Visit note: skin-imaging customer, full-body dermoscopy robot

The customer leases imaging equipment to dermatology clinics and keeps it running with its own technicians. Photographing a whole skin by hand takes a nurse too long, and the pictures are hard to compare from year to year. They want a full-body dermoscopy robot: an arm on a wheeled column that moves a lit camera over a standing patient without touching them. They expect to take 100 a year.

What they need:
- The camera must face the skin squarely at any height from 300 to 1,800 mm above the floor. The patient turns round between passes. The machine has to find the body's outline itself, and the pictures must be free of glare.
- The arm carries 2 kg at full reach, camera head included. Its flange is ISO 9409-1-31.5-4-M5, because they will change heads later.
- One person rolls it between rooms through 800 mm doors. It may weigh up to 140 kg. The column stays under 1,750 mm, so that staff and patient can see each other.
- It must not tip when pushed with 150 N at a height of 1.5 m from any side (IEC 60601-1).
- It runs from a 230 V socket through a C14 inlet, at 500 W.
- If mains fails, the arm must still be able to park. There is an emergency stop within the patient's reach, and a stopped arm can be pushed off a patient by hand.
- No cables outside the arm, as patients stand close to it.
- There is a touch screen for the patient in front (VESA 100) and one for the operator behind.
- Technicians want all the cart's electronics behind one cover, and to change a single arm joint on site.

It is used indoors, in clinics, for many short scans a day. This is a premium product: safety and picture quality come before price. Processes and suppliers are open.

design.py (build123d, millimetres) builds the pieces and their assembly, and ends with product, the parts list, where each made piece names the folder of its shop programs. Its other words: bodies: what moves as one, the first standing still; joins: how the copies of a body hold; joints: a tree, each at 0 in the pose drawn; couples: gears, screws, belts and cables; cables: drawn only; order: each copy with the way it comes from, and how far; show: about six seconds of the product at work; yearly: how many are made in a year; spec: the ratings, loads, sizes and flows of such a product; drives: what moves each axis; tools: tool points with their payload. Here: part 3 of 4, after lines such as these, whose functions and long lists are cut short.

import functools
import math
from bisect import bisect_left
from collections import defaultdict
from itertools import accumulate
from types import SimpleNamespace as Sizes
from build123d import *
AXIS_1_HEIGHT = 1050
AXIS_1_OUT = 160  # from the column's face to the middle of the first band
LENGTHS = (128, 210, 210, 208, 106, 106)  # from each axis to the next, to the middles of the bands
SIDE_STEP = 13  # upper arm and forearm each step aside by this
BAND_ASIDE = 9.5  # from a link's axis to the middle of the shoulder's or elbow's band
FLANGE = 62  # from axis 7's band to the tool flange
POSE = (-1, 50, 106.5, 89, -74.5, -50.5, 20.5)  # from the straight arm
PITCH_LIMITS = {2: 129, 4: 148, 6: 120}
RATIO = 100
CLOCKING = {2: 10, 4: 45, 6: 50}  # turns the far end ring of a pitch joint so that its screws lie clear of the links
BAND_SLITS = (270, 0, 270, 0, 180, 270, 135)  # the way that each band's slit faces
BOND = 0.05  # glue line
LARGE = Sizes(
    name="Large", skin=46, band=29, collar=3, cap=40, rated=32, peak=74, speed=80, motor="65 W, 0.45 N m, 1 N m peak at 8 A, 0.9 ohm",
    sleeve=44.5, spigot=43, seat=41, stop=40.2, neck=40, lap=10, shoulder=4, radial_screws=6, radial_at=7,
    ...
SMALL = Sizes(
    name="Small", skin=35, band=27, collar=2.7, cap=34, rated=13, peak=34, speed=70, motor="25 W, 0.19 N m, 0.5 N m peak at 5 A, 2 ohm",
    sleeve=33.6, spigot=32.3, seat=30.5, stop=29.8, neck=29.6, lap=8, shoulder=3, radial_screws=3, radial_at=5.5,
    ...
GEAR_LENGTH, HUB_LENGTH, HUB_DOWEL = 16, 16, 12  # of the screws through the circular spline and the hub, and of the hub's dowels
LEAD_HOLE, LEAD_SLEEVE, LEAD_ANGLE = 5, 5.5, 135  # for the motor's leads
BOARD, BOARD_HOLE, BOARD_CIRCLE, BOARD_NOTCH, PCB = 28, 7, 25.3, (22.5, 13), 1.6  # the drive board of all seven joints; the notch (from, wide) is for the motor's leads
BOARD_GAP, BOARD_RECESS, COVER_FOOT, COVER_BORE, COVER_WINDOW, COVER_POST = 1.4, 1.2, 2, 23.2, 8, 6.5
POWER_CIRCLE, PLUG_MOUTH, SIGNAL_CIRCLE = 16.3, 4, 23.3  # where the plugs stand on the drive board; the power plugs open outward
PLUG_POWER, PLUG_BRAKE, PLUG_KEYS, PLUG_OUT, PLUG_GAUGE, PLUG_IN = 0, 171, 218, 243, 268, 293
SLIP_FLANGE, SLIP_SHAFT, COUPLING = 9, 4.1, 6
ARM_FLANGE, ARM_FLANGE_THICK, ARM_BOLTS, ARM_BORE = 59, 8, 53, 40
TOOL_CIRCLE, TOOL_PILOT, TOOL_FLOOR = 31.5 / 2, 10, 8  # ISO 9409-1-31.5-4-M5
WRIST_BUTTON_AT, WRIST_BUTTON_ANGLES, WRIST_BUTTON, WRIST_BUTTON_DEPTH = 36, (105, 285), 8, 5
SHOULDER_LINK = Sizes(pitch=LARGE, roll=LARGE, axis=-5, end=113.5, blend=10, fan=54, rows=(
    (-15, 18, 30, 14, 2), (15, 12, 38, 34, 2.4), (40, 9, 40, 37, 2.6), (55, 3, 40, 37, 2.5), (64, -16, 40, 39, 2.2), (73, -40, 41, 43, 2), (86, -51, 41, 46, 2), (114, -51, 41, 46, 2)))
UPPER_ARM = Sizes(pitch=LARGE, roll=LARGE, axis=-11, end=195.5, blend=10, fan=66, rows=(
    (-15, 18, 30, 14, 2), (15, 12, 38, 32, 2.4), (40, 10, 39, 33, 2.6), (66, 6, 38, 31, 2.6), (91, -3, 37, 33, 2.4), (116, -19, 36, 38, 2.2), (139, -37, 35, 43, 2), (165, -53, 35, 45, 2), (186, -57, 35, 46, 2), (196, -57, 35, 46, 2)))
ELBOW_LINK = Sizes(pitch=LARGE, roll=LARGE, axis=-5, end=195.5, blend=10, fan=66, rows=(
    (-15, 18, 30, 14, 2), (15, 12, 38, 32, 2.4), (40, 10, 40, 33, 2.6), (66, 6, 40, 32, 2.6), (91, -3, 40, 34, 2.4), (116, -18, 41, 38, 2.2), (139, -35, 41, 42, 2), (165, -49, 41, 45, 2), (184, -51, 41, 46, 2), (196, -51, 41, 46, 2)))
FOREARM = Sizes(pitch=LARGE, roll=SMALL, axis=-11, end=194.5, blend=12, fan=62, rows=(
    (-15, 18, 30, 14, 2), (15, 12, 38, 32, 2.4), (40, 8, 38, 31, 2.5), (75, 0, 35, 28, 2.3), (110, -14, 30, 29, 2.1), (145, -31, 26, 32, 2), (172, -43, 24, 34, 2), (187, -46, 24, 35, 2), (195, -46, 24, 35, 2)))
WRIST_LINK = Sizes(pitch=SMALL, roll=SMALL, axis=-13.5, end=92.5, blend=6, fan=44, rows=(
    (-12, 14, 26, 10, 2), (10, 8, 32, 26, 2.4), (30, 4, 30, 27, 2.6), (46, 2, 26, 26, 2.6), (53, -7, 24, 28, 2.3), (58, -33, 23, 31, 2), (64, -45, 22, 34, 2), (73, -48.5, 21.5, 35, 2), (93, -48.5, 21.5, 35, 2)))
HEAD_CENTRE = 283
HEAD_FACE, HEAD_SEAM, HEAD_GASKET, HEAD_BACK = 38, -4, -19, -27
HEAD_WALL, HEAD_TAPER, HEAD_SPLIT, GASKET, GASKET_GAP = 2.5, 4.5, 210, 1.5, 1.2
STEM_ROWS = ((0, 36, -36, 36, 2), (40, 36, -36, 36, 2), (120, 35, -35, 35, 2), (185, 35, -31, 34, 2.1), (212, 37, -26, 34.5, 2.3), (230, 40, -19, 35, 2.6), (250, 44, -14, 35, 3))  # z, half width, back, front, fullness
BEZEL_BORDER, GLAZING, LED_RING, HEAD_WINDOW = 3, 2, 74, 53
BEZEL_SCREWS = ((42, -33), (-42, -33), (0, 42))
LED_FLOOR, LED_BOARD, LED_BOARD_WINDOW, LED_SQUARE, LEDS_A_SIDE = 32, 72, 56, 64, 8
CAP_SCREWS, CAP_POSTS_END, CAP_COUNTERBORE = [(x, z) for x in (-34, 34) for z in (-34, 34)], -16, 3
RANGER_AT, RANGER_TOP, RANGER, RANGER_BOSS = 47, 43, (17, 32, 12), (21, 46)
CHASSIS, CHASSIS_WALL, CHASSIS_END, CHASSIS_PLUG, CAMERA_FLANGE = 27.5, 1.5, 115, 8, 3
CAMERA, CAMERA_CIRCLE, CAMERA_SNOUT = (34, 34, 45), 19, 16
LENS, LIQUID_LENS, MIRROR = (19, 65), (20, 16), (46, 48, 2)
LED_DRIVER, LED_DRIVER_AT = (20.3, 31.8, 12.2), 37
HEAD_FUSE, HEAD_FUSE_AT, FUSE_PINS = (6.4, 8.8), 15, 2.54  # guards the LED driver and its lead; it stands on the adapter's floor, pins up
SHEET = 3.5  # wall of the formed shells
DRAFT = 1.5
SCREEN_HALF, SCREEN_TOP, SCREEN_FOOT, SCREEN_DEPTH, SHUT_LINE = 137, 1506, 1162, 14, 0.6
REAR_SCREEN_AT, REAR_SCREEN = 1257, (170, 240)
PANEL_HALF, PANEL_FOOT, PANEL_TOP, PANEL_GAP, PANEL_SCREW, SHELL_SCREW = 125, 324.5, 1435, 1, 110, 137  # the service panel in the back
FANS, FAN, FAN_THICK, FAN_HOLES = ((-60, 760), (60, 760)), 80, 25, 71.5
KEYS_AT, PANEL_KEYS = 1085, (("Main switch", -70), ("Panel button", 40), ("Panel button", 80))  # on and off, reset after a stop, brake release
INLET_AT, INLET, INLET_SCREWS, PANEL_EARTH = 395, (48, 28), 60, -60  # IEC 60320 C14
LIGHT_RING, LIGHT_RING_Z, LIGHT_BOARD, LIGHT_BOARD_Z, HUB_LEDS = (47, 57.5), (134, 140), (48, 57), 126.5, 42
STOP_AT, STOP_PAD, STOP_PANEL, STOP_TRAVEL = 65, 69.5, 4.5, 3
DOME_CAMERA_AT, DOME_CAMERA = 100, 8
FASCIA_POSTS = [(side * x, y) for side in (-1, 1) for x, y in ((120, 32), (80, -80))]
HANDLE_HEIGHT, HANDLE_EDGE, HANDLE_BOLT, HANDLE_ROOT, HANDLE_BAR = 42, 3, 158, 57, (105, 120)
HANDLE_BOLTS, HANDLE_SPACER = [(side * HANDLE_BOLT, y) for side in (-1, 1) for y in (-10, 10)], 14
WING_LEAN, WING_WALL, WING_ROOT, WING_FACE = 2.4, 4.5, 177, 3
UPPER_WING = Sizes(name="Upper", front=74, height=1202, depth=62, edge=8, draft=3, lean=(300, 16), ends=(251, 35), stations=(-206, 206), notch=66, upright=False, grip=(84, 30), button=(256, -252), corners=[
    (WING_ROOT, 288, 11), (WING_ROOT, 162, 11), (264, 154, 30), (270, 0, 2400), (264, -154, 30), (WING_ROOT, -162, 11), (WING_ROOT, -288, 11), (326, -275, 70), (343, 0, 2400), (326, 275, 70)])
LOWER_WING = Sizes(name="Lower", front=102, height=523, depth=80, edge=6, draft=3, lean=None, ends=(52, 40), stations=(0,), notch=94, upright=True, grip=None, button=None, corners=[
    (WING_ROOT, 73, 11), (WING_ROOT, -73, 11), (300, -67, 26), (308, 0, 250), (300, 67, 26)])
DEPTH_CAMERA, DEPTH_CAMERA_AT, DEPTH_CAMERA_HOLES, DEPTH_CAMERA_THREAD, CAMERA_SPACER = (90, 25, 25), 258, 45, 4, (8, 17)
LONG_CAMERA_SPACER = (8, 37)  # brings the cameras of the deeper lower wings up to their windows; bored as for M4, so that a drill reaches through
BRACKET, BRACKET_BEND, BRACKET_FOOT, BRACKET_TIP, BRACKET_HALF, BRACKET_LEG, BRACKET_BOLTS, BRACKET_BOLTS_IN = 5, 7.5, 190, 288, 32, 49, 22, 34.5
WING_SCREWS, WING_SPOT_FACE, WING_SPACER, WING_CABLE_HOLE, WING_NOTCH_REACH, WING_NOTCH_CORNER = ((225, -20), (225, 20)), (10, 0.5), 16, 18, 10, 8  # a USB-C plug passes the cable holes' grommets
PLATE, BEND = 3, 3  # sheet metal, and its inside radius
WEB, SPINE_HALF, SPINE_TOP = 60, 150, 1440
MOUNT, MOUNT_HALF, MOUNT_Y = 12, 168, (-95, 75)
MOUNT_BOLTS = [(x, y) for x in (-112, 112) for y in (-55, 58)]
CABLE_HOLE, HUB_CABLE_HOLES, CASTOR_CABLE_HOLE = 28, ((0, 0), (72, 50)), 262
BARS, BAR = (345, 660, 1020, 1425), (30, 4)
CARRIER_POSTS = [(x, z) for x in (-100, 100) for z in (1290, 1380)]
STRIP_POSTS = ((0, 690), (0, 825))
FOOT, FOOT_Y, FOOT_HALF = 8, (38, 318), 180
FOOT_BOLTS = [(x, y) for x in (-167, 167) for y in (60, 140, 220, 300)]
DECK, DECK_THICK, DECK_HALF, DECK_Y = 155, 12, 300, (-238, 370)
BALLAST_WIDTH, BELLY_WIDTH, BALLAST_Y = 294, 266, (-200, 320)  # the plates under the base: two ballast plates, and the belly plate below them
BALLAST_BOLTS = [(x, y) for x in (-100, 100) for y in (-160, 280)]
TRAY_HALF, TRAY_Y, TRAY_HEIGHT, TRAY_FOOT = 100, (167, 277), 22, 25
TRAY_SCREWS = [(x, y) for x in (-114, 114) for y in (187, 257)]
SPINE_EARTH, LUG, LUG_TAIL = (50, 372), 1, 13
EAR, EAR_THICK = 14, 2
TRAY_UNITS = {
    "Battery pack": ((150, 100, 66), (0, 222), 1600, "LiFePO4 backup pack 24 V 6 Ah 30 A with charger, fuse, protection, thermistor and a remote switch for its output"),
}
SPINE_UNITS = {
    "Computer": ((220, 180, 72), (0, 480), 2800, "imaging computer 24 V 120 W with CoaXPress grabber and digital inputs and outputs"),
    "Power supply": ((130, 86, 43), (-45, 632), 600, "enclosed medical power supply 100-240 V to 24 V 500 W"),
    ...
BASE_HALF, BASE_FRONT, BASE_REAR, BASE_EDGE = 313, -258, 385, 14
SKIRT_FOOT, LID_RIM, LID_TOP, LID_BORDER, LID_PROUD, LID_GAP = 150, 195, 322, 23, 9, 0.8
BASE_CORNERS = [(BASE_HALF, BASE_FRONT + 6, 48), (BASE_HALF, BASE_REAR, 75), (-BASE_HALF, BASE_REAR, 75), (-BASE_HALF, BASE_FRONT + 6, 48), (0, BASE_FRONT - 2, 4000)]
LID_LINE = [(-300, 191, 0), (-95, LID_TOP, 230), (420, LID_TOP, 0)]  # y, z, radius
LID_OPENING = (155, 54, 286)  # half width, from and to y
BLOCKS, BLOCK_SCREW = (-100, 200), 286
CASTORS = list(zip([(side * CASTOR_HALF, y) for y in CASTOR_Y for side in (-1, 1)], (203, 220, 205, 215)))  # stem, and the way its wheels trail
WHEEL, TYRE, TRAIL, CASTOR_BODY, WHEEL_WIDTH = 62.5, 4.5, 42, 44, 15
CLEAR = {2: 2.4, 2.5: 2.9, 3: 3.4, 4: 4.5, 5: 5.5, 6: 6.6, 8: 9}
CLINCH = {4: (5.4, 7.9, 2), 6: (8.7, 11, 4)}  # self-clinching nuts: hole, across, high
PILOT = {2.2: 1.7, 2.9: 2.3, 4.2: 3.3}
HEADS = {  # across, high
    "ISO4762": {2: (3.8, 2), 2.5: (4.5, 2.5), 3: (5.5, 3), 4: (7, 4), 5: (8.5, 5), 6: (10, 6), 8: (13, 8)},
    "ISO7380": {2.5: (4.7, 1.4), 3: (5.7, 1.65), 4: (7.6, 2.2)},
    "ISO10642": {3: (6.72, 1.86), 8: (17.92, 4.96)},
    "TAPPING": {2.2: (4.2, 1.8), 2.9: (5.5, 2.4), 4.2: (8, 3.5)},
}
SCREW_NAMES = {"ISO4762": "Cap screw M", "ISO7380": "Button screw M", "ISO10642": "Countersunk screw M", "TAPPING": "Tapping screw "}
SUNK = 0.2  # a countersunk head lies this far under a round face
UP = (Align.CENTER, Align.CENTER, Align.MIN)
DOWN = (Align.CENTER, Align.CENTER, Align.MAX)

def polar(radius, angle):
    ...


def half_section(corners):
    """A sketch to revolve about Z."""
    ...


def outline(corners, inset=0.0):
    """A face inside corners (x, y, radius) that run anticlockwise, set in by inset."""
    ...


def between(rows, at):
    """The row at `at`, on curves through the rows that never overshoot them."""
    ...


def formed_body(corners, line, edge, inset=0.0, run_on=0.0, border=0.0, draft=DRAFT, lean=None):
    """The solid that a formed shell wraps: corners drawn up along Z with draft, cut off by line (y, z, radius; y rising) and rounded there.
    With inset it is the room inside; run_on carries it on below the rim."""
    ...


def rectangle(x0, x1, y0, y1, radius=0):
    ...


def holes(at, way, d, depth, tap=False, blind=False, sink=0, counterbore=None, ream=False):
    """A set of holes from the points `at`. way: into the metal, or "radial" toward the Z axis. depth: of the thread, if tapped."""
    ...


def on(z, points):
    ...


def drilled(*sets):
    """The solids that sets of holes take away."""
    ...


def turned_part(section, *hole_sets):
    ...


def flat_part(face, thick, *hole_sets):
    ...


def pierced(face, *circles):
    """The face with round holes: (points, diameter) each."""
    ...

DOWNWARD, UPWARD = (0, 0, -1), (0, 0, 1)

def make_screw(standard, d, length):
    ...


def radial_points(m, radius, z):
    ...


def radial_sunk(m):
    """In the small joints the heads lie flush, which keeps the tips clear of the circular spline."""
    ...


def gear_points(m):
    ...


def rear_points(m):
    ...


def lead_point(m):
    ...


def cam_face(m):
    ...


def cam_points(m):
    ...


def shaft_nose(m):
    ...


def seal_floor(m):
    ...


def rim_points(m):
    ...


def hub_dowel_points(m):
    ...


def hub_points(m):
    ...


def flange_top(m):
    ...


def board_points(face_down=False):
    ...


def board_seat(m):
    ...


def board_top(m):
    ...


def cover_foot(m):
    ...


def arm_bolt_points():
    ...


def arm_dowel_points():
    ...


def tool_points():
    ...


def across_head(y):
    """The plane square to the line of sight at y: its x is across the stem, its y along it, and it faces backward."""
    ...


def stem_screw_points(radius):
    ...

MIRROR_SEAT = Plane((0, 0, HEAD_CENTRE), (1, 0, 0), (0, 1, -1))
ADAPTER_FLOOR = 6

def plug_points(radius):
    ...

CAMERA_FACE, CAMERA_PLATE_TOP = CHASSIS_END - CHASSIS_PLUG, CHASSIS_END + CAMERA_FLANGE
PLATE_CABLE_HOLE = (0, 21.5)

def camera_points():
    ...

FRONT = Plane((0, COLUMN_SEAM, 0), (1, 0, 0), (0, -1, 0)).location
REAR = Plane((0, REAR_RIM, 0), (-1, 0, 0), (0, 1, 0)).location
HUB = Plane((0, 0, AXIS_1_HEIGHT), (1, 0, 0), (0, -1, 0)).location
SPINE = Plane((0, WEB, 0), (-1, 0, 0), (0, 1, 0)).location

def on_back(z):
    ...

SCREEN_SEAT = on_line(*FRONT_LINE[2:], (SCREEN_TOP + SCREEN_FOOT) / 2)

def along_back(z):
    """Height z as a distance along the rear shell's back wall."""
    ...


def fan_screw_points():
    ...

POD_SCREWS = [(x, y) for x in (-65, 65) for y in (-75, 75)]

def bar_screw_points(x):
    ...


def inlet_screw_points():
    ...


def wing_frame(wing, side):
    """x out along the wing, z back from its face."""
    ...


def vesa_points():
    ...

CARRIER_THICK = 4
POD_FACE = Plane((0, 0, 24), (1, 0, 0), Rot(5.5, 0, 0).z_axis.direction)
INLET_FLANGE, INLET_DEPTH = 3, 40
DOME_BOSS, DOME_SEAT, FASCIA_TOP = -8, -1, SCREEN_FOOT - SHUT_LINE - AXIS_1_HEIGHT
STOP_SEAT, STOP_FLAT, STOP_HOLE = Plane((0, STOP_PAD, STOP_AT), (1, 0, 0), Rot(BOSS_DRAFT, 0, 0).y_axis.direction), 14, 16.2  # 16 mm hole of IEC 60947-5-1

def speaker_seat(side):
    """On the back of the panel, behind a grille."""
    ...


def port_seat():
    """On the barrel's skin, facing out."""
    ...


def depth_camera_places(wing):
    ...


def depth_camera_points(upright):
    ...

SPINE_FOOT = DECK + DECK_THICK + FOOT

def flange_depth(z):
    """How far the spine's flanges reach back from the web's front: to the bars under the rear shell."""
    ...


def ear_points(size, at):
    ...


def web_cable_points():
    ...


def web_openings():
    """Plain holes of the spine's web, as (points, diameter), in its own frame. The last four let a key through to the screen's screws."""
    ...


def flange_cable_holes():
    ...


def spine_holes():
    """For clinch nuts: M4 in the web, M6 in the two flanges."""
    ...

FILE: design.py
def make_spine():
    inner, deep = SPINE_HALF - PLATE, flange_depth(SPINE_FOOT) + 1
    section = [(SPINE_HALF, 0, BEND + PLATE), (SPINE_HALF, deep, 0), (inner, deep, 0), (inner, PLATE, BEND), (-inner, PLATE, BEND), (-inner, deep, 0), (-SPINE_HALF, deep, 0), (-SPINE_HALF, 0, BEND + PLATE)]
    side = [(SPINE_FOOT, -1, 0), (SPINE_TOP, -1, 0), (SPINE_TOP, flange_depth(SPINE_TOP), 0), (SPINE_FOOT, flange_depth(SPINE_FOOT), 0)]
    with BuildPart() as spine:
        extrude(Plane.XZ * outline(section), SPINE_TOP + 1, (0, 1, 0))
        extrude(Plane.YZ * outline(side), SPINE_HALF + 1, both=True, mode=Mode.INTERSECT)
        add(drilled(*[holes(on(0, points), UPWARD, d, PLATE) for points, d in web_openings()], *flange_cable_holes(), *spine_holes()), mode=Mode.SUBTRACT)
    return spine.part


def foot_face():
    window = outline(rectangle(22 - SPINE_HALF, SPINE_HALF - 22, WEB + 22, FOOT_Y[1] - 25, 12))
    return pierced(outline(rectangle(-FOOT_HALF, FOOT_HALF, *FOOT_Y, 8)).make_holes([window.outer_wire()]), (FOOT_BOLTS, CLEAR[8]))


def make_spine_foot():
    return flat_part(foot_face(), FOOT)


def bar_face():
    return outline(rectangle(-SPINE_HALF, SPINE_HALF, -BAR[0] / 2, BAR[0] / 2, 1))


def bar_holes():
    return [holes([(side * x, 0, BAR[1]) for x in (PANEL_SCREW, SHELL_SCREW) for side in (-1, 1)], DOWNWARD, 4, BAR[1], tap=True)]


def make_shell_bar():
    return flat_part(bar_face(), BAR[1], *bar_holes())


def mount_face():
    return pierced(outline(rectangle(-MOUNT_HALF, MOUNT_HALF, *MOUNT_Y, 10)), (HUB_CABLE_HOLES, CABLE_HOLE + 6))


def mount_holes():
    return [holes(on(MOUNT, MOUNT_BOLTS), DOWNWARD, 8, MOUNT, tap=True), holes(on(MOUNT, arm_bolt_points()), DOWNWARD, 6, MOUNT, tap=True),
            holes(on(MOUNT, arm_dowel_points()), DOWNWARD, 5.98, MOUNT, ream=True), holes(on(MOUNT, HANDLE_BOLTS), DOWNWARD, CLEAR[6], MOUNT),
            holes(on(MOUNT, FASCIA_POSTS), DOWNWARD, 5, MOUNT)]


def make_arm_mount():
    return flat_part(mount_face(), MOUNT, *mount_holes())


def block_points():
    return [(side * BLOCK_SCREW, y) for side in (-1, 1) for y in BLOCKS]


def deck_face():
    corners = [(DECK_HALF, DECK_Y[0], 40), (DECK_HALF, DECK_Y[1], 66), (-DECK_HALF, DECK_Y[1], 66), (-DECK_HALF, DECK_Y[0], 40)]
    return outline(corners)


def deck_holes():
    return [holes(on(DECK_THICK, FOOT_BOLTS + BALLAST_BOLTS), DOWNWARD, 8, DECK_THICK, tap=True), holes(on(DECK_THICK, TRAY_SCREWS), DOWNWARD, 5, DECK_THICK, tap=True),
            holes(on(DECK_THICK, [at for at, _ in CASTORS]), DOWNWARD, 12, DECK_THICK, tap=True), holes(on(DECK_THICK, block_points()), DOWNWARD, 5, DECK_THICK)]


def make_base_plate():
    return flat_part(deck_face(), DECK_THICK, *deck_holes())


def ballast_face(wide):
    return outline(rectangle(-wide / 2, wide / 2, *BALLAST_Y, 20))


def ballast_holes(wide):
    """Countersunk in the belly plate."""
    return [holes(on(0, BALLAST_BOLTS), UPWARD, CLEAR[8], DECK_THICK, sink=HEADS["ISO10642"][8][0] + 2 * SUNK if wide == BELLY_WIDTH else 0)]


def make_ballast_plate(wide):
    return flat_part(ballast_face(wide), DECK_THICK, *ballast_holes(wide))


def tray_holes():
    ears = [point for size, at, *_ in TRAY_UNITS.values() for point in ear_points(size, at)]
    return [holes(on(TRAY_HEIGHT, ears), DOWNWARD, CLINCH[4][0], PLATE), holes(on(PLATE, TRAY_SCREWS), DOWNWARD, CLEAR[5], PLATE)]


def make_tray():
    leg, toe, outer = TRAY_HALF - PLATE, TRAY_HALF + TRAY_FOOT, BEND + PLATE
    half = [(leg, TRAY_HEIGHT - PLATE, BEND), (leg, 0, outer), (toe, 0, 0), (toe, PLATE, 0), (TRAY_HALF, PLATE, BEND), (TRAY_HALF, TRAY_HEIGHT, outer)]
    with BuildPart() as tray:
        extrude(Plane.XZ.offset(-TRAY_Y[0]) * outline(half + [(-x, z, r) for x, z, r in half[::-1]]), TRAY_Y[1] - TRAY_Y[0], (0, 1, 0))
        add(drilled(*tray_holes()), mode=Mode.SUBTRACT)
    return tray.part


def make_unit(name):
    """A bought box with an ear at each end."""
    size = {**TRAY_UNITS, **SPINE_UNITS}[name][0]
    with BuildPart() as unit:
        Box(*size, align=UP)
        chamfer(unit.edges().group_by(Axis.Z)[-1], 2)
        with BuildSketch():
            Rectangle(size[0] + 2 * EAR, size[1] / 2)
            with Locations(*ear_points(size, (0, 0))):
                Circle(CLEAR[4] / 2, mode=Mode.SUBTRACT)
        extrude(amount=EAR_THICK)
    return unit.part


def make_ring_lug():
    return flat_part(pierced(outline(rectangle(-4.5, LUG_TAIL + 3, -4.5, 4.5, 4)), ([(0, 0)], 4.3)), LUG)


# ---------------------------------------------------------------- base
def surround_body(inset=0.0, run_on=0.0):
    return formed_body(BASE_CORNERS, [(y, z - LID_PROUD - SKIRT_FOOT, radius) for y, z, radius in LID_LINE], BASE_EDGE, inset, run_on)


def surround_opening():
    return outline(BASE_CORNERS, LID_BORDER - LID_GAP)


def make_base_surround():
    with BuildPart() as surround:
        add(surround_body())
        add(surround_body(SHEET, 1), mode=Mode.SUBTRACT)
        extrude(surround_opening(), LID_TOP, UPWARD, mode=Mode.SUBTRACT)
    return surround.part


def lid_body(inset=0.0, run_on=0.0):
    return formed_body(BASE_CORNERS, [(y, z - LID_RIM, radius) for y, z, radius in LID_LINE], BASE_EDGE - 2, inset, run_on, border=LID_BORDER)


def lid_opening():
    half, front, rear = LID_OPENING
    return outline(rectangle(-half, half, front, rear, 5))


def make_base_cover():
    with BuildPart() as cover:
        add(lid_body())
        add(lid_body(SHEET, 1), mode=Mode.SUBTRACT)
        extrude(lid_opening(), LID_TOP, UPWARD, mode=Mode.SUBTRACT)
    return cover.part


def make_base_block():
    """Bonded to the surround's wall and under the cover's rim; it stands on the base plate."""
    foot = DECK + DECK_THICK
    wall = lambda z: BASE_HALF - SHEET - BOND - (z - SKIRT_FOOT) * math.tan(math.radians(DRAFT))
    inner, high = BLOCK_SCREW - 9, LID_RIM - foot - 2 * BOND
    with BuildPart() as block:
        extrude(Plane.XZ * outline([(inner, 0, 0), (wall(foot), 0, 0), (wall(foot + high), high, 0), (inner, high, 0)]), 12, both=True)
        with Locations((BLOCK_SCREW + 13, 0, 0)):
            Box(13, 18, high - 5, align=UP, mode=Mode.SUBTRACT)
        add(drilled(holes([(BLOCK_SCREW, 0, 0)], UPWARD, PILOT[4.2], 15, blind=True)), mode=Mode.SUBTRACT)
    return block.part


# A twin-wheel castor, about its stem, with its wheels trailing toward +x
CASTOR_COLLAR, CASTOR_FLATS, CASTOR_PIN, CASTOR_AXLE, CASTOR_STUD = 7, 36, 8, 6, 15
AXLE = Plane((TRAIL, 0, WHEEL), (1, 0, 0), (0, -1, 0))


def make_castor_stem():
    """It is screwed into the base plate from below, with thread locker. The lock's lead has a barrel plug in the stem's top, and slack to be pulled down through the tapped hole."""
    with BuildPart() as stem:
        revolve(half_section([(0, 100), (CASTOR_PIN, 100), (CASTOR_PIN, DECK), (6, DECK), (6, DECK + CASTOR_STUD, 1), (0, DECK + CASTOR_STUD)]), Axis.Z)
        with BuildSketch(Plane.XY.offset(DECK)):
            RegularPolygon(CASTOR_FLATS / 2, 6, major_radius=False)
        extrude(amount=-CASTOR_COLLAR)
    return stem.part


def make_castor_body():
    top = DECK - CASTOR_COLLAR
    with BuildPart() as body:
        with Locations(AXLE):
            Cylinder(WHEEL - 3, CASTOR_BODY)
        with Locations((0, 0, WHEEL)):
            Cylinder(CASTOR_BODY / 2 - 0.5, top - WHEEL, align=UP)
        with Locations((0, 0, top)):
            Cylinder(CASTOR_PIN + BOND, top - 99, align=DOWN, mode=Mode.SUBTRACT)
        with Locations(AXLE):
            Cylinder(CASTOR_AXLE + BOND, CASTOR_BODY, mode=Mode.SUBTRACT)
    return body.part


def make_castor_wheels():
    near, far, rim = CASTOR_BODY / 2 + 0.3, CASTOR_BODY / 2 + WHEEL_WIDTH, WHEEL - TYRE
    half = [(CASTOR_AXLE, near), (rim, near), (rim, far + 0.5), (24, far + 4), (23, far + 2), (21, far + 3.5), (0, far + 4)]
    return turned_part([(r, -z) for r, z in half[::-1]] + half)


def make_castor_tyre():
    near, far = CASTOR_BODY / 2 + 0.3, CASTOR_BODY / 2 + WHEEL_WIDTH
    return turned_part([(WHEEL - TYRE, near), (WHEEL, near, 2), (WHEEL, far, 2.5), (WHEEL - TYRE, far)])


# ---------------------------------------------------------------- putting it together
PLACES, BODIES, JOINS, JOINTS, CABLES = defaultdict(list), defaultdict(list), [], [], []
SCREWS = set()
FORWARD, BACKWARD = (0, -1, 0), (0, 1, 0)
FLIP = Rot(180, 0, 0)


def xyz(vector):
    return [round(c, 4) for c in vector]


def point(frame, *at):
    return (frame * Pos(*at)).position


def toward(frame, way):
    return point(frame, way) - frame.position


def copies(name, piece):
    return [place * piece for place in PLACES[name]]


def screw_name(standard, d, length):
    return f"{SCREW_NAMES[standard]}{d}x{length}"


def screws(*kind):
    return copies(screw_name(*kind), make_screw(*kind))


class Bench:
    """Steps of assembly, given in one frame. Each copy that is put gets its place, its body and its name."""

    def __init__(self, name, frame, body):
        self.name, self.frame, self.body, self.steps = name, frame, body, []

    def enter(self, name, at=Pos(), body=None):
        PLACES[name].append(self.frame * at)
        copy = f"{name}-{len(PLACES[name])}"
        BODIES[body or self.body].append(copy)
        return copy

    def step(self, entered, way=UPWARD, travel=100):
        self.steps.append({"put": list(entered), "from": xyz(toward(self.frame, way)), "travel": travel})
        return entered

    def put(self, name, at=Pos(), way=UPWARD, travel=100, body=None, **joins):
        copy, = self.step([self.enter(name, at, body)], way, travel)
        JOINS.extend([copy, other, how] for how, others in joins.items() for other in ([others] if isinstance(others, str) else others))
        return copy

    def screw(self, kind, points, way=UPWARD, body=None):
        """Screws whose heads point along way, or "radial": away from the Z axis."""
        if way == "radial":
            for p in points:
                self.screw(kind, [p], Vector(p[0], p[1], 0).normalized(), body)
            return
        SCREWS.add(kind)
        self.step([self.enter(screw_name(*kind), Plane(p, z_dir=way).location, body) for p in points], way, kind[2] + 20)

    def add(self, group, way=UPWARD, travel=100):
        self.steps.append({"group": group.name, "steps": group.steps})
        self.step(["@" + group.name], way, travel)


def hinge(name, on_body, moves, frame, **more):
    JOINTS.append({"name": name, "type": "hinge", "on": on_body, "moves": moves, "at": xyz(frame.position), "axis": xyz(toward(frame, UPWARD)), **more})


def route(body, frame, *points):
    return [(body, point(frame, p)) for p in points]


def cable(d, corners, finish="black rubber", cores=1, across=None):
    """A cable along straights from corner to corner, with a bend of four diameters at each. Its cores lie side by side."""
    ways = [(b - a).normalized() for (_, a), (_, b) in zip(corners, corners[1:])]
    if cores > 1:
        flat = [ways[0].cross(way) for way in (*ways, Vector(1, 0, 0), Vector(0, 1, 0))]
        across = across or next(way for way in flat if way.length > 0.2).normalized()
        for k in range(cores):
            cable(d, [(body, at + across * d * (k - (cores - 1) / 2)) for body, at in corners], finish)
        return
    through = [[corners[0][0], xyz(corners[0][1]), xyz(ways[0])]]
    for k, (body, at) in enumerate(corners[1:-1]):
        room = min((at - corners[j][1]).length * (0.95 if j in (0, len(corners) - 1) else 0.48) for j in (k, k + 2))
        setback = min(max(4 * d * math.tan(math.radians(ways[k].get_angle(ways[k + 1])) / 2), 2 * d), room)
        through += [[body, xyz(at - ways[k] * setback), xyz(ways[k])], [body, xyz(at + ways[k + 1] * setback), xyz(ways[k + 1])]]
    CABLES.append({"d": d, "finish": finish, "through": through + [[corners[-1][0], xyz(corners[-1][1]), xyz(ways[-1])]]})


# ---------------------------------------------------------------- the arm's axes
ARM_BODIES = ("cart", "shoulder", "upper arm", "elbow", "forearm", "wrist 1", "wrist 2", "head")
LINKS = (("Shoulder link", SHOULDER_LINK), ("Upper arm", UPPER_ARM), ("Elbow link", ELBOW_LINK), ("Forearm", FOREARM), ("Wrist link", WRIST_LINK), ("Wrist link", WRIST_LINK))
DRIVES, COUPLES = [], []


def lay_out_axes():
    """For each axis: its module's size, the frames and bodies of its housing and output, and the frame of the link that it turns."""
    axes, link = [], HUB * Pos(0, 0, AXIS_1_OUT)
    for number, (length, angle) in enumerate(zip((0, *LENGTHS), POSE), 1):
        m, pitch = LARGE if number <= 4 else SMALL, number in PITCH_LIMITS
        aside, step = (BAND_ASIDE, SIDE_STEP) if pitch and m is LARGE else (0, 0)
        middle = link * Pos(aside, 0, length) * Rot(0, 90 * pitch, 0)
        link = link * Pos(step, 0, length) * (Rot(angle, 0, 0) if pitch else Rot(0, 0, angle))
        sides = [(middle, ARM_BODIES[number - 1]), (middle * Rot(0, 0, angle + CLOCKING.get(number, 0)), ARM_BODIES[number])]
        if number == len(POSE):  # the last module lies the other way round, with its motor inside the tool interface
            sides = [(frame * FLIP, body) for frame, body in sides[::-1]]
        (housing, fixed), (output, turning) = [(frame * Pos(0, 0, -m.band / 2), body) for frame, body in sides]
        axes.append(Sizes(number=number, name=f"axis {number}", m=m, pitch=pitch, angle=angle, middle=middle, link=link, housing=housing, output=output, fixed=fixed, turning=turning,
                          far_seam=output * Pos(0, 0, m.band) * FLIP))
    return axes


AXES = lay_out_axes()
HEAD = AXES[-1].link * Pos(0, 0, FLANGE)


def link_frame(number):
    """Where the shell between this axis and the next lies: at the seam of its pitch joint."""
    axis, following, link = AXES[number - 1], AXES[number], LINKS[number - 1][1]
    return axis.link * (Pos(-link.axis, 0, 0) if axis.pitch else Pos(link.axis, 0, LENGTHS[number - 1]) * Rot(0, 180, 0)), following


def build_module(axis):
    """All screws are of grade 12.9 (button heads 10.9). They and the bearing nut are set with thread locker, and both faces of the circular spline with liquid gasket."""
    m, size, spins, out = axis.m, axis.m.name, f"{axis.name} rotor", axis.turning
    bench, turned = Bench(f"module {axis.number}", axis.housing, axis.fixed), axis.housing.inverse() * axis.output

    def rotor_bearing(z):
        inner, outer = bench.step([bench.enter(f"{size} bearing inner ring", Pos(0, 0, z), spins), bench.enter(f"{size} bearing outer ring", Pos(0, 0, z))], DOWNWARD)
        JOINS.append([inner, shaft, "press"])
        return outer

    # shaft and rotor; both bearings are pressed on while an anvil still reaches the shaft's flange
    housing = bench.put(f"{size} housing")
    shaft = bench.put(f"{size} rotor shaft", body=spins)
    JOINS.append([rotor_bearing(m.front_bearing), housing, "glue"])
    bench.put(f"{size} rear bush", way=DOWNWARD, body=spins, press=shaft)
    rotor = bench.put(f"{size} rotor", way=DOWNWARD, body=spins, glue=shaft)
    rotor_bearing(m.rear_bearing)
    bench.put("Tube seal", Pos(0, 0, shaft_nose(m)) * FLIP, body=spins, press=shaft)  # its lip faces the grease in the cup
    # reducer
    cam = bench.put(f"{size} wave generator", body=spins)
    bench.screw(("ISO4762", m.cam_screw, m.cam_length), on(cam_face(m) + m.cam_hub, cam_points(m)), body=spins)
    bench.put(f"{size} circular spline")
    cup = bench.put(f"{size} flexspline", turned, body=out)
    carrier = bench.put(f"{size} bearing carrier")
    bench.screw(("ISO4762", m.gear_screw, GEAR_LENGTH), on(m.gear_heads, gear_points(m)), DOWNWARD)
    # the stator covers the reducer's screws, so it follows them; a plastic sleeve keeps both off the rotor's magnets as they go in
    stator = bench.put(f"{size} stator", way=DOWNWARD, glue=housing)
    bench.put(f"{size} wave washer", way=DOWNWARD)
    shield = bench.put(f"{size} end shield", way=DOWNWARD)
    bench.put("Lead sleeve", Pos(*lead_point(m), m.rear_bearing + m.bearing_width), DOWNWARD, 30, glue=shield)
    # output bearing, hub and torque sensor; the hub's skirt alone centres the flexspline, in which the dowels' noses have room; the dowels clock it and the flange, and back up the screws' grip
    bench.put(f"{size} lip seal", Pos(0, 0, seal_floor(m)), press=carrier)
    bench.put(f"{size} output ring", turned, body=out)
    bench.step([bench.enter(f"{size} roller bearing inner ring"), bench.enter(f"{size} roller bearing outer ring", turned, out)])
    bench.put(f"{size} bearing nut")
    inner = Bench(f"output hub {axis.number}", axis.output, out)
    hub = inner.put(f"{size} output hub")
    for at in hub_dowel_points(m):
        inner.put(f"{size} hub dowel", Pos(*at, flange_top(m) - 0.2 - HUB_DOWEL), travel=30, press=hub)
    bench.add(inner)
    flange = bench.put(f"{size} torque flange", turned, body=out)
    bench.put(f"{size} gauge foil", turned, body=out, glue=flange)
    for kind, points in ((("ISO4762", m.hub_screw, HUB_LENGTH), hub_points(m)), (m.rim_screw, rim_points(m))):
        bench.screw(kind, [point(turned, p) for p in on(flange_top(m), points)], body=out)
    # the centre tube goes in through its bush and the back of its seal, so that its bond sets in line with them
    tube = bench.put(f"{size} centre tube", turned, DOWNWARD, body=out, glue=hub)
    # brake, encoders and drive
    if m is LARGE:
        _, disc = bench.step([bench.enter("Brake"), bench.enter("Brake disc", body=spins)], DOWNWARD)
        JOINS.append([disc, shaft, "glue"])
    bench.put(f"{size} motor encoder ring", way=DOWNWARD, body=spins, glue=shaft)
    bench.put(f"{size} output encoder ring", turned, DOWNWARD, body=out, glue=tube)
    bench.put(f"{size} module cover", way=DOWNWARD)
    bench.screw(("ISO4762", m.rear_screw, m.rear_length), on(cover_foot(m) - COVER_FOOT, rear_points(m)), DOWNWARD)
    board = bench.put("Drive board", Pos(0, 0, board_seat(m)) * FLIP, DOWNWARD)
    bench.screw(("ISO4762", 2, 5), on(board_top(m), board_points()), DOWNWARD)
    if axis.pitch:
        bench.put("Tube bush", Pos(0, 0, board_top(m)), DOWNWARD, glue=board)
    else:
        sleeve = bench.put("Slip ring coupling", turned * Pos(0, 0, m.track), DOWNWARD, body=out, press=tube)
        ring, plug = bench.step([bench.enter(f"{size} slip ring"), bench.enter(f"{size} slip ring rotor", turned, out)], DOWNWARD)
        JOINS.extend([[ring, board, "glue"], [plug, sleeve, "press"]])

    limits = {"range": [side * PITCH_LIMITS[axis.number] - axis.angle for side in (-1, 1)]} if axis.pitch else {}
    hinge(axis.name, *ARM_BODIES[axis.number - 1:axis.number + 1], axis.middle, **limits)
    hinge(spins, axis.fixed, spins, axis.housing)
    # Axes 5 to 7 have no brake: without power, the drive board's relay K1 shorts their windings, and the wrist sinks at under 4 degrees a second
    DRIVES.append({"joint": axis.name, "by": [stator, rotor], "rated": m.rated, "peak": m.peak, "speed": m.speed, "brake": m is LARGE})
    COUPLES.append({"follows": spins, "drive": axis.name, "ratio": -RATIO, "between": [cam, cup], "unit": True})
    return bench


def seams(axis):
    """The seams of a joint's band, each looking into the band: that toward the base first."""
    return [axis.housing, axis.far_seam][::1 if axis is not AXES[-1] else -1]


def screw_seam(bench, m, seam, body):
    at = Bench("", seam, body)
    at.screw(("ISO10642", 3, 8), radial_points(m, m.sleeve - radial_sunk(m), m.radial_at), "radial")
    bench.steps += at.steps


def build_link(number):
    frame, following = link_frame(number)
    bench = Bench(f"link {number}", Pos(), ARM_BODIES[number])
    shell = bench.put(LINKS[number - 1][0], frame)
    rings = [bench.put(f"{m.name} end ring", seam, toward(seam, UPWARD), 60, glue=shell) for m, seam in ((AXES[number - 1].m, seams(AXES[number - 1])[1]), (following.m, seams(following)[0]))]
    return bench, rings


def build_arm(bench, arm_base):
    """From the base out: a module, its radial screws, the next link, its screws, and the band over both."""
    near_ring = arm_base
    for axis in AXES:
        (near, far), m, outward = seams(axis), axis.m, toward(axis.middle, UPWARD)
        bench.add(build_module(axis), outward, 110)
        screw_seam(bench, m, near, ARM_BODIES[axis.number - 1])
        if axis is AXES[-1]:
            gripped = near_ring = bench.put("Tool interface", axis.housing, outward, body="head")
        else:
            gripped, (link, (_, near_ring)) = near_ring, build_link(axis.number)
            bench.add(link, outward, 80)
        screw_seam(bench, m, far, ARM_BODIES[axis.number])
        band = bench.enter(f"{m.name} band", axis.housing * Rot(0, 0, BAND_SLITS[axis.number - 1]), axis.fixed)
        bench.steps.append({"put": [band], "in_place": "opened"})
        JOINS.append([band, gripped, "clamp"])
    return near_ring


def build_head(interface):
    bench, last = Bench("", HEAD, "head"), AXES[-1]
    for angle in WRIST_BUTTON_ANGLES:
        seat = HEAD.inverse() * last.housing * Plane((*polar(SMALL.skin, angle), -WRIST_BUTTON_AT), z_dir=polar(1, angle)).location
        bench.put("Wrist button", seat, toward(seat, UPWARD), 20, glue=interface)
    bench.put("Tool dowel", Pos(TOOL_CIRCLE, 0, -ADAPTER_FLOOR), travel=30, press=interface)
    adapter = bench.put("Head adapter", travel=40)
    bench.screw(("ISO4762", 5, 12), on(ADAPTER_FLOOR, tool_points()))
    bench.put("Head fuse", Pos(0, HEAD_FUSE_AT, ADAPTER_FLOOR), travel=40, glue=adapter)
    chassis = bench.put("Chassis tube", travel=40, glue=adapter)
    bench.put("Lead sleeve", Plane((0, CHASSIS + 1.5, RANGER_AT), z_dir=BACKWARD).location, BACKWARD, 20, glue=chassis)

    optics = Bench("optics", HEAD, "head")
    plate = optics.put("Camera plate")
    for z, way in ((CAMERA_FACE + LEAD_SLEEVE - 0.5, DOWNWARD), (CAMERA_PLATE_TOP + 0.5, UPWARD)):
        optics.put("Lead sleeve", Pos(*PLATE_CABLE_HOLE, z), way, 20, glue=plate)
    optics.put("Camera", Pos(0, 0, CAMERA_FACE), DOWNWARD)
    optics.screw(("ISO4762", 3, 16), on(CAMERA_PLATE_TOP, camera_points()))
    for name, z in zip(("Lens", "Liquid lens"), accumulate((CAMERA_FACE + CAMERA_SNOUT, LENS[1]))):
        optics.put(name, Pos(0, 0, z), travel=30)
    bench.add(optics)
    bench.screw(("ISO7380", 3, 6), plug_points(CHASSIS), "radial")

    shell = bench.put("Head shell", travel=240)
    bench.screw(("ISO10642", 3, 8), stem_screw_points(STEM_ROWS[0][1] - SUNK), "radial")
    bench.put("Range sensor", Plane((0, RANGER_TOP, RANGER_AT), (1, 0, 0), BACKWARD).location, BACKWARD, 40, glue=shell)
    bench.put("Head LED board", Plane((0, LED_FLOOR, HEAD_CENTRE), (-1, 0, 0), BACKWARD).location, BACKWARD, 40, glue=shell)
    films = [bench.put(name, across_head(HEAD_FACE - GLAZING).location, BACKWARD, 40, glue=shell) for name in ("Light polariser", "Analyser")]
    for name, film in zip(("LED window", "Camera window"), films):
        bench.put(name, across_head(HEAD_FACE).location, BACKWARD, 40, glue=film)
    bench.put("LED driver", across_head(LED_FLOOR - HEAD_WALL - BOND).location * Pos(LED_DRIVER_AT, 0), FORWARD, 80, glue=shell)
    bench.put("Bezel", across_head(HEAD_FACE).location, BACKWARD, 40)
    bench.screw(("TAPPING", 2.2, 6.5), [(x, HEAD_FACE, HEAD_CENTRE + z) for x, z in BEZEL_SCREWS], BACKWARD)
    bench.put("Head rear shell", way=FORWARD, travel=60)
    bench.put("Head gasket", across_head(HEAD_GASKET + (GASKET - GASKET_GAP) / 2).location, FORWARD, 40)
    cap = Bench("mirror cap", HEAD, "head")
    cap.put("Mirror", MIRROR_SEAT.location, MIRROR_SEAT.z_dir, 60, glue=cap.put("Head cap"))
    bench.add(cap, FORWARD, 80)
    bench.screw(("TAPPING", 2.9, 16), [(x, HEAD_BACK + CAP_COUNTERBORE, HEAD_CENTRE + z) for x, z in CAP_SCREWS], FORWARD)
    return bench.steps


# ---------------------------------------------------------------- the cart
DECK_TOP = DECK + DECK_THICK
TRAY_TOP = DECK_TOP + TRAY_HEIGHT
BACK_WALL = REAR * on_back(0).offset(PLATE - SHEET).location  # the outside of the rear panel

WINGS = [(wing, side) for wing in (UPPER_WING, LOWER_WING) for side in (-1, 1)]


def build_spine():
    """The nuts are pressed in before the frame is welded and coated."""
    spine, (web, *flanges) = Bench("spine", SPINE, "cart"), spine_holes()
    inside = lambda sides: [(at + way * PLATE, way) for side in sides for at, way in zip(side.at, side.ways)]
    channel = spine.put("Spine")
    for at in web.at:
        spine.put("Clinch nut M4", Pos(at) * FLIP, DOWNWARD, 20, press=channel)
    for at, way in inside(flanges):
        spine.put("Clinch nut M6", Plane(at, z_dir=way).location, way, 20, press=channel)
    spine.put("Spine foot", SPINE.inverse() * Pos(0, 0, DECK_TOP), (0, -1, 0), weld=channel)
    for z in BARS:
        spine.put("Shell bar", SPINE.inverse() * REAR * on_back(z).offset(-SHEET - BAR[1]).location, travel=250, weld=channel)
    for at in web_cable_points():
        spine.put("Wide grommet", Pos(*at, PLATE) * FLIP, travel=20, snap=channel)
    for at, way in inside(flange_cable_holes()):
        spine.put("Spine grommet", Plane(at, z_dir=-way).location, way, 20, snap=channel)
    return spine


def build_base(bench):
    bench.put("Base plate", Pos(0, 0, DECK))
    for k, name in enumerate(("Ballast plate", "Ballast plate", "Belly plate"), 1):
        bench.put(name, Pos(0, 0, DECK - k * DECK_THICK), DOWNWARD, 50)
    bench.screw(("ISO10642", 8, 45), on(DECK - 3 * DECK_THICK + SUNK, BALLAST_BOLTS), DOWNWARD)
    for number, (at, angle) in enumerate(CASTORS, 1):
        swivel, fork, wheels = Pos(*at) * Rot(0, 0, angle), f"castor {number}", f"wheels {number}"
        axle = swivel * AXLE.location
        parts = bench.step([bench.enter("Castor stem", swivel), bench.enter("Castor body", swivel, fork), bench.enter("Castor wheels", axle, wheels),
                            *[bench.enter("Castor tyre", axle * side, wheels) for side in (Pos(), FLIP)]], DOWNWARD, 60)
        hinge(fork, "cart", fork, swivel * Pos(0, 0, DECK - CASTOR_COLLAR), holds_by=parts[:2])
        hinge(wheels, fork, wheels, axle, holds_by=parts[1:3])

    shelf = Bench("tray", Pos(0, 0, DECK_TOP), "cart")
    tray = shelf.put("Electronics tray")
    for at in tray_holes()[0].at:
        shelf.put("Clinch nut M4", Pos(at) * Pos(0, 0, -PLATE) * FLIP, DOWNWARD, 30, press=tray)
    bench.add(shelf, travel=60)
    bench.screw(("ISO4762", 5, 12), on(DECK_TOP + PLATE, TRAY_SCREWS))

    bench.add(build_spine())
    bench.screw(("ISO4762", 8, 20), on(SPINE_FOOT, FOOT_BOLTS))
    for name, (size, (x, z), *_) in SPINE_UNITS.items():
        bench.put(name, SPINE * Pos(-x, z, PLATE), BACKWARD, 300)
        if name == "Power supply":  # it goes in under a shell bar
            bench.steps[-1] = {"put": bench.steps[-1]["put"], "path": [[0, 80, 0], [0, 0, -45], [0, 220, 0]]}
        bench.screw(("ISO4762", 4, 8), [(x, WEB + PLATE + EAR_THICK, z) for x, z in ear_points(size, (x, z))], BACKWARD)
    x, z = SPINE_EARTH  # the coat is masked under both earth lugs
    bench.put("Earth lug", SPINE * Pos(-x, z, PLATE), BACKWARD, 300)
    bench.screw(("ISO4762", 4, 8), [(x, WEB + PLATE + LUG, z)], BACKWARD)

    hood = Bench("base hood", Pos(), "cart")
    surround = hood.put("Base surround", Pos(0, 0, SKIRT_FOOT))
    blocks = [hood.put("Base block", Pos(0, y, DECK_TOP) * Rot(0, 0, 90 - 90 * math.copysign(1, x)), DOWNWARD, 80, glue=surround) for x, y in block_points()]
    hood.put("Base cover", Pos(0, 0, LID_RIM), travel=150, glue=blocks)
    bench.add(hood, travel=SPINE_TOP)
    bench.screw(("TAPPING", 4.2, 25), on(DECK, block_points()), DOWNWARD)


def build_hub():
    """The arm's mount and base on the spine, the front shell, and the fascia and handles over them."""
    bench, face, behind = Bench("", HUB, "cart"), MOUNT - WEB, -WEB - PLATE
    plate = Bench("mount", HUB, "cart")
    mount = plate.put("Arm mount", Pos(0, 0, -WEB))
    for at in HANDLE_BOLTS:
        plate.put("Handle spacer", Pos(*at, face), glue=mount)
    bench.add(plate, travel=330)
    bench.screw(("ISO4762", 8, 16), on(behind, MOUNT_BOLTS), DOWNWARD)
    for at in arm_dowel_points():
        bench.put("Arm dowel", Pos(*at, face - ARM_FLANGE_THICK), travel=130, press=mount)
    arm_base = bench.put("Arm base", HUB.inverse() * AXES[0].housing, travel=330)
    bench.screw(("ISO4762", 6, 16), on(face + ARM_FLANGE_THICK, arm_bolt_points()))

    front = Bench("column front", FRONT, "cart")
    shell = front.put("Front shell")
    for name in ("Screen carrier", "Slot strip", "Top plate"):
        front.put(name, way=DOWNWARD, glue=shell)
    bench.add(front, travel=400)
    bench.screw(("TAPPING", 4.2, 16), [(x, z - AXIS_1_HEIGHT, behind) for x, z in (*CARRIER_POSTS, *STRIP_POSTS)], DOWNWARD)
    screen = Bench("", FRONT * SCREEN_SEAT.location, "cart")
    screen.put("Screen")
    screen.screw(("ISO4762", 4, 10), on(-SCREEN_DEPTH - CARRIER_THICK, vesa_points()), DOWNWARD)
    bench.steps += screen.steps

    panel = Bench("fascia", HUB, "cart")
    fascia = panel.put("Fascia")
    for at in FASCIA_POSTS:
        panel.put("Threaded insert", Pos(*at, face), DOWNWARD, 20, press=fascia)
    panel.put("Hub light board", Pos(0, 0, LIGHT_BOARD_Z), travel=40, glue=fascia)
    panel.put("Light ring", travel=40, glue=fascia)
    panel.step([panel.enter("Stop switch", STOP_SEAT.location), panel.enter("Stop head", STOP_SEAT.location, "stop head")], STOP_SEAT.z_dir, 70)
    panel.put("Stop nut", STOP_SEAT.offset(-STOP_PANEL).location * FLIP, -STOP_SEAT.z_dir, 30)
    JOINTS.append({"name": "stop button", "type": "slide", "on": "cart", "moves": "stop head", "at": xyz((HUB * STOP_SEAT.location).position), "axis": xyz(toward(HUB * STOP_SEAT.location, DOWNWARD)), "range": [0, STOP_TRAVEL],
                   "holds_by": ["Stop switch-1", "Stop head-1"]})
    for side in (-1, 1):
        panel.put("Speaker", speaker_seat(side).location, DOWNWARD, 60, glue=fascia)
    panel.put("Dome camera", Pos(0, DOME_CAMERA_AT, DOME_SEAT), DOWNWARD, 60, glue=fascia)
    panel.put("Release button", port_seat().location, port_seat().z_dir, 20, glue=fascia)
    bench.add(panel, travel=400)
    bench.screw(("ISO4762", 4, 25), on(behind, FASCIA_POSTS), DOWNWARD)
    for side in (-1, 1):
        bench.put("Handle", Plane((0, side * HANDLE_HEIGHT / 2, 0), (side, 0, 0), (0, -side, 0)).location, (side, 0, 0), 200)
    bench.screw(("ISO4762", 6, 70), on(-WEB, HANDLE_BOLTS), DOWNWARD)
    return bench.steps, arm_base


def build_back():
    """The rear shell; then the battery, which goes in and out by the shell's opening; and the panel that closes it."""
    bench, inlet, pod = Bench("", BACK_WALL, "cart"), along_back(INLET_AT), along_back(REAR_SCREEN_AT)
    bench.put("Rear shell", BACK_WALL.inverse() * REAR, toward(BACK_WALL.inverse(), BACKWARD), 320)
    bench.screw(("ISO7380", 4, 8), on(SHEET - PLATE, bar_screw_points(SHELL_SCREW)))
    battery = Bench("", Pos(), "cart")
    size, at, *_ = TRAY_UNITS["Battery pack"]
    battery.steps.append({"put": [battery.enter("Battery pack", Pos(*at, TRAY_TOP))], "path": [[0, 0, 180], [0, 200, 0]]})
    battery.screw(("ISO4762", 4, 8), on(TRAY_TOP + EAR_THICK, ear_points(size, at)))
    bench.steps += battery.steps

    back = Bench("rear panel", BACK_WALL, "cart")
    panel = back.put("Rear panel", Pos(0, 0, -PLATE))
    back.put("Wide grommet", Pos(0, pod, -PLATE), DOWNWARD, 20, snap=panel)
    for x, z in FANS:
        back.put("Fan", Pos(x, along_back(z), -PLATE), DOWNWARD)
    back.screw(("ISO7380", 4, 35), on(0, fan_screw_points()))
    for name, x in PANEL_KEYS:
        back.put(name, Pos(x, along_back(KEYS_AT), 0))
        back.put("Switch nut", Pos(x, along_back(KEYS_AT), -PLATE) * FLIP, DOWNWARD, 40)
    back.put("Mains inlet", Pos(0, inlet, 0))
    back.screw(("ISO7380", 4, 12), on(INLET_FLANGE, inlet_screw_points()))
    back.put("Earth lug", Pos(PANEL_EARTH, inlet, -PLATE - LUG) * Rot(0, 0, 90), DOWNWARD, 50)
    back.screw(("ISO7380", 4, 10), [(PANEL_EARTH, inlet, 0)])
    back.step([back.enter("Panel nut", Pos(*at) * FLIP) for at in (*on(-PLATE - FAN_THICK, fan_screw_points()), *on(-PLATE, inlet_screw_points()), (PANEL_EARTH, inlet, -PLATE - LUG))], DOWNWARD, 50)
    holder = back.put("Screen pod", Pos(0, pod, 0))
    back.screw(("TAPPING", 4.2, 13), [(x, pod + y, -PLATE) for x, y in POD_SCREWS], DOWNWARD)
    back.put("Rear screen", Pos(0, pod, 0) * POD_FACE.location, POD_FACE.z_dir, glue=holder)
    bench.add(back, travel=150)
    bench.screw(("ISO7380", 4, 8), on(0, bar_screw_points(PANEL_SCREW)))
    return bench.steps


def wing_button_at(wing, side):
    return wing.button[0], -side * wing.button[1]


def camera_spacer(wing):
    """Its name and length."""
    return ("Camera spacer", CAMERA_SPACER[1]) if wing is UPPER_WING else ("Long camera spacer", LONG_CAMERA_SPACER[1])


def build_wing(wing, side):
    """Brackets and cameras stay on the spine; the shell with its face slides over them from the side."""
    frame, wall, outward, title = wing_frame(wing, side), wing.depth - WING_WALL, (1, 0, 0), f"{wing.name.lower()} {'left' if side < 0 else 'right'}"
    spacer, stand_off = camera_spacer(wing)
    bench, leg, camera_back = Bench("", frame, "cart"), BRACKET_FOOT + BRACKET, wall - BRACKET - stand_off
    for number, (station, place) in enumerate(zip(wing.stations, depth_camera_places(wing)), 1):
        bolts = [(station + y, wall - BRACKET_BOLTS_IN) for y in (-BRACKET_BOLTS, BRACKET_BOLTS)]
        feet = [(x, station + y) for x, y in depth_camera_points(wing.upright)]
        holder = Bench(f"{title} bracket {number}", frame, "cart")
        bracket = holder.put("Wing bracket", Pos(0, station, wall))
        holder.put("Bracket grommet", Pos(leg, station, wall - BRACKET_BOLTS_IN) * Rot(0, -90, 0), outward, 120, snap=bracket)
        for at in bolts:
            holder.put("Wing spacer", Pos(SPINE_HALF, *at) * Rot(0, 90, 0), (-1, 0, 0), glue=bracket)
        bench.add(holder, outward, 200)
        bench.screw(("ISO4762", 6, 55), [(leg, *at) for at in bolts], outward)
        for at in feet:
            bench.put(spacer, Pos(*at, camera_back), DOWNWARD, glue=bracket)
        bench.put("Depth camera", Pos(0, 0, camera_back) * place * FLIP, DOWNWARD)
        bench.screw(("ISO10642", 3, BRACKET + stand_off + DEPTH_CAMERA_THREAD - 1), on(wall - SUNK, feet))
    cover = Bench(f"{title} wing", frame, "cart")
    shell = cover.put(f"{wing.name} wing shell")
    face = cover.put(f"{wing.name} wing face", Pos(0, 0, WING_FACE) * FLIP if side > 0 else Pos(), DOWNWARD, glue=shell)
    for place in depth_camera_places(wing):
        cover.put("Depth window", place, DOWNWARD, 40, glue=face)
    if wing.button:
        cover.put("Wing button", Pos(*wing_button_at(wing, side)) * FLIP, DOWNWARD, 40, glue=face)
    bench.add(cover, outward, 200)
    bench.screw(("ISO7380", 4, 10), [(x, station + y, wing.depth - WING_SPOT_FACE[1]) for station in wing.stations for x, y in WING_SCREWS])
    return bench.steps


def build_robot():
    bench = Bench("", Pos(), "cart")
    build_base(bench)
    hub_steps, arm_base = build_hub()
    bench.steps += hub_steps + build_back()
    for wing, side in WINGS:
        bench.steps += build_wing(wing, side)
    interface = build_arm(bench, arm_base)
    return bench.steps + build_head(interface)


ORDER = build_robot()


# ---------------------------------------------------------------- cables, all
# The arm's harness: a trunk of two 1.3 mm2 wires with a tap from the nearest slip ring to each drive board, a three-core bus lead (CAN and brake rail) from board to board, and the camera's coaxial cable.
# In each link, the trunk has an XT30 plug and the coaxial cable an MMCX plug; these and the bus lead's plugs pass the centre tubes. The motor's contacts go into their plug once the leads are threaded.
# Leads of several cores (bus, gauges, stop button, mains, USB) are drawn as one or two, and all without their plugs, splices, ties, service loops and the braided sleeves that line the tubes
TRUNK, TAP, BUS, COAX, MOTOR_LEAD, SIGNAL_LEAD, GAUGE_LEAD = 1.9, 1.3, 1.8, 1.2, 1.1, 0.8, 0.5
AMBER, RED, BLUE, EARTH_GREEN = "#c8862a plastic", "#b3121a plastic", "#2a4fa8 plastic", "#7ab648 plastic"
HARNESS = ((BUS, -3, BLUE), (TRUNK, -1, "black rubber"), (TRUNK, 1, RED), (COAX, 3, AMBER))  # thickness, place in the row, finish
PLUG_ROOM, SLIP_LEADS = 8.5, 12  # behind the board: where leads turn into its upright plugs, and where they leave the slip ring


def behind_board(axis, radius, angle, height):
    return route(axis.fixed, axis.housing, (*polar(radius, angle), board_top(axis.m) - height))


def to_plug(axis, angle, height=PLUG_ROOM):
    """From behind the drive board into one of its upright plugs."""
    return behind_board(axis, SIGNAL_CIRCLE, angle, height) + behind_board(axis, SIGNAL_CIRCLE, angle, 0)


def to_mouth(axis, angle, radius):
    """From this radius into one of the two power plugs."""
    return behind_board(axis, radius, angle, 1) + behind_board(axis, POWER_CIRCLE + PLUG_MOUTH, angle, 1)


def to_slip_ring(axis, aside, beyond=12):
    end = board_top(axis.m) - axis.m.slip_length
    return route(axis.fixed, axis.housing, (0, aside, end - beyond), (0, aside, end))


def wire_module(axis):
    """Motor, brake and gauges; on a roll axis also the board's leads to the slip ring."""
    m, top, module = axis.m, flange_top(axis.m), functools.partial(route, axis.fixed, axis.housing)
    motor = to_mouth(axis, LEAD_ANGLE, math.hypot(*lead_point(m))) if m is LARGE else module((*lead_point(m), m.rear_bearing)) + to_mouth(axis, LEAD_ANGLE, BOARD - 1)
    cable(MOTOR_LEAD, module((*lead_point(m), m.coils[0])) + motor, RED, cores=3)
    if m is LARGE:
        coil = [(*polar(radius, PLUG_BRAKE), cover_foot(m) - 5) for radius in (m.cover_pilot, m.cover + 1.5)]
        cable(SIGNAL_LEAD, module(*coil) + behind_board(axis, m.cover + 1.5, PLUG_BRAKE, PLUG_ROOM) + to_plug(axis, PLUG_BRAKE), cores=2)
    gauge = route(axis.turning, axis.output, (-m.hub - 1, 0, top + 0.4), (-m.hub - 1, 0, top + 3.2), (-3, 0, top + 3.2))
    if axis.pitch:
        gauge += route(axis.turning, axis.output, (-3, 0, top - 15)) + module((-3, 0, m.track + 5), (-3, 0, board_top(m) - PLUG_ROOM)) + to_plug(axis, PLUG_GAUGE)
    else:
        gauge += route(axis.turning, axis.output, (-3, 0, m.track + COUPLING))
        for d, angle, finish in ((GAUGE_LEAD, PLUG_GAUGE, AMBER), (BUS, PLUG_IN if axis is AXES[-1] else PLUG_OUT, BLUE)):
            cable(d, behind_board(axis, m.slip, angle, SLIP_LEADS) + to_plug(axis, angle, SLIP_LEADS), finish)
        tap = [corner for radius in (m.slip, BOARD - 1.5) for corner in behind_board(axis, radius, PLUG_POWER, SLIP_LEADS)]
        cable(TAP, tap + to_mouth(axis, PLUG_POWER, BOARD - 1.5), RED, cores=4)
    cable(GAUGE_LEAD, gauge, AMBER)


def through_link(number, aside, shift=0.0):
    """A wire's way through a link, in three stretches: from the joint before, the neck, and to the next joint."""
    (frame, after), before, link = link_frame(number), AXES[number - 1], LINKS[number - 1][1]
    inside = lambda *points: route(ARM_BODIES[number], frame, *[(x + shift, aside, z) for x, z in points])
    m, neck = link.pitch, inside((sum(between(link.rows, link.fan)[:2]) / 2, link.fan))
    rotor = inside(*[(link.axis, link.end + link.roll.band - z) for z in (flange_top(link.roll) + 8, link.roll.track + COUPLING)])
    if before.pitch:
        flange = flange_top(m) - m.band
        return inside((flange - 15, 0), (flange + m.hub_screw + 4, 0), (flange + 4.2, m.neck + 2.5)), neck, rotor if after is AXES[-1] else to_slip_ring(after, aside)
    return rotor[::-1], neck, inside((3.8 - board_top(m), BOARD + 6), (8 - board_top(m), 0), (-m.track - 10, 0))


def wire_pitch_joint(axis):
    """From the slip ring before a pitch joint, through the joint's tube, where the wires twist, to the slip ring after it."""
    following = AXES[axis.number]
    for d, aside, finish in HARNESS:
        (start, neck, into), (out, far_neck, end) = (through_link(number, aside) for number in (axis.number - 1, axis.number))
        if d == BUS:
            cable(d, start + neck + into[:1] + to_plug(axis, PLUG_IN), finish)
            end = end if following is AXES[-1] else to_plug(following, PLUG_IN, following.m.slip_length + 20)
            cable(d, to_plug(axis, PLUG_OUT)[::-1] + into[1:] + out + far_neck + end, finish)
        else:
            cable(d, start + neck + into + out + far_neck + end, finish)
    start, neck, _ = through_link(axis.number - 1, 0, -TRUNK)
    cable(TAP, start + neck + to_mouth(axis, PLUG_POWER, BOARD + 4), RED, cores=4, across=toward(axis.housing, polar(1, PLUG_POWER + 90)))


def wire_arm_base():
    """From the arm controller on the spine's back, through the web and the arm's foot."""
    first, ((_, high, _), (x, z), *_) = AXES[0], SPINE_UNITS["Arm controller"]
    for d, aside, finish in HARNESS:
        deep, foot = 100 - 2 * aside, z - high / 2
        start = route("cart", Pos(), (x - 10, deep, foot), (x - 10, deep, foot - 18), (0, deep, AXIS_1_HEIGHT + aside))
        to_bus_plug = behind_board(first, aside, 90, LARGE.slip_length + 50) + to_plug(first, PLUG_IN, LARGE.slip_length + 20)
        cable(d, start + (to_bus_plug if d == BUS else to_slip_ring(first, aside)), finish)
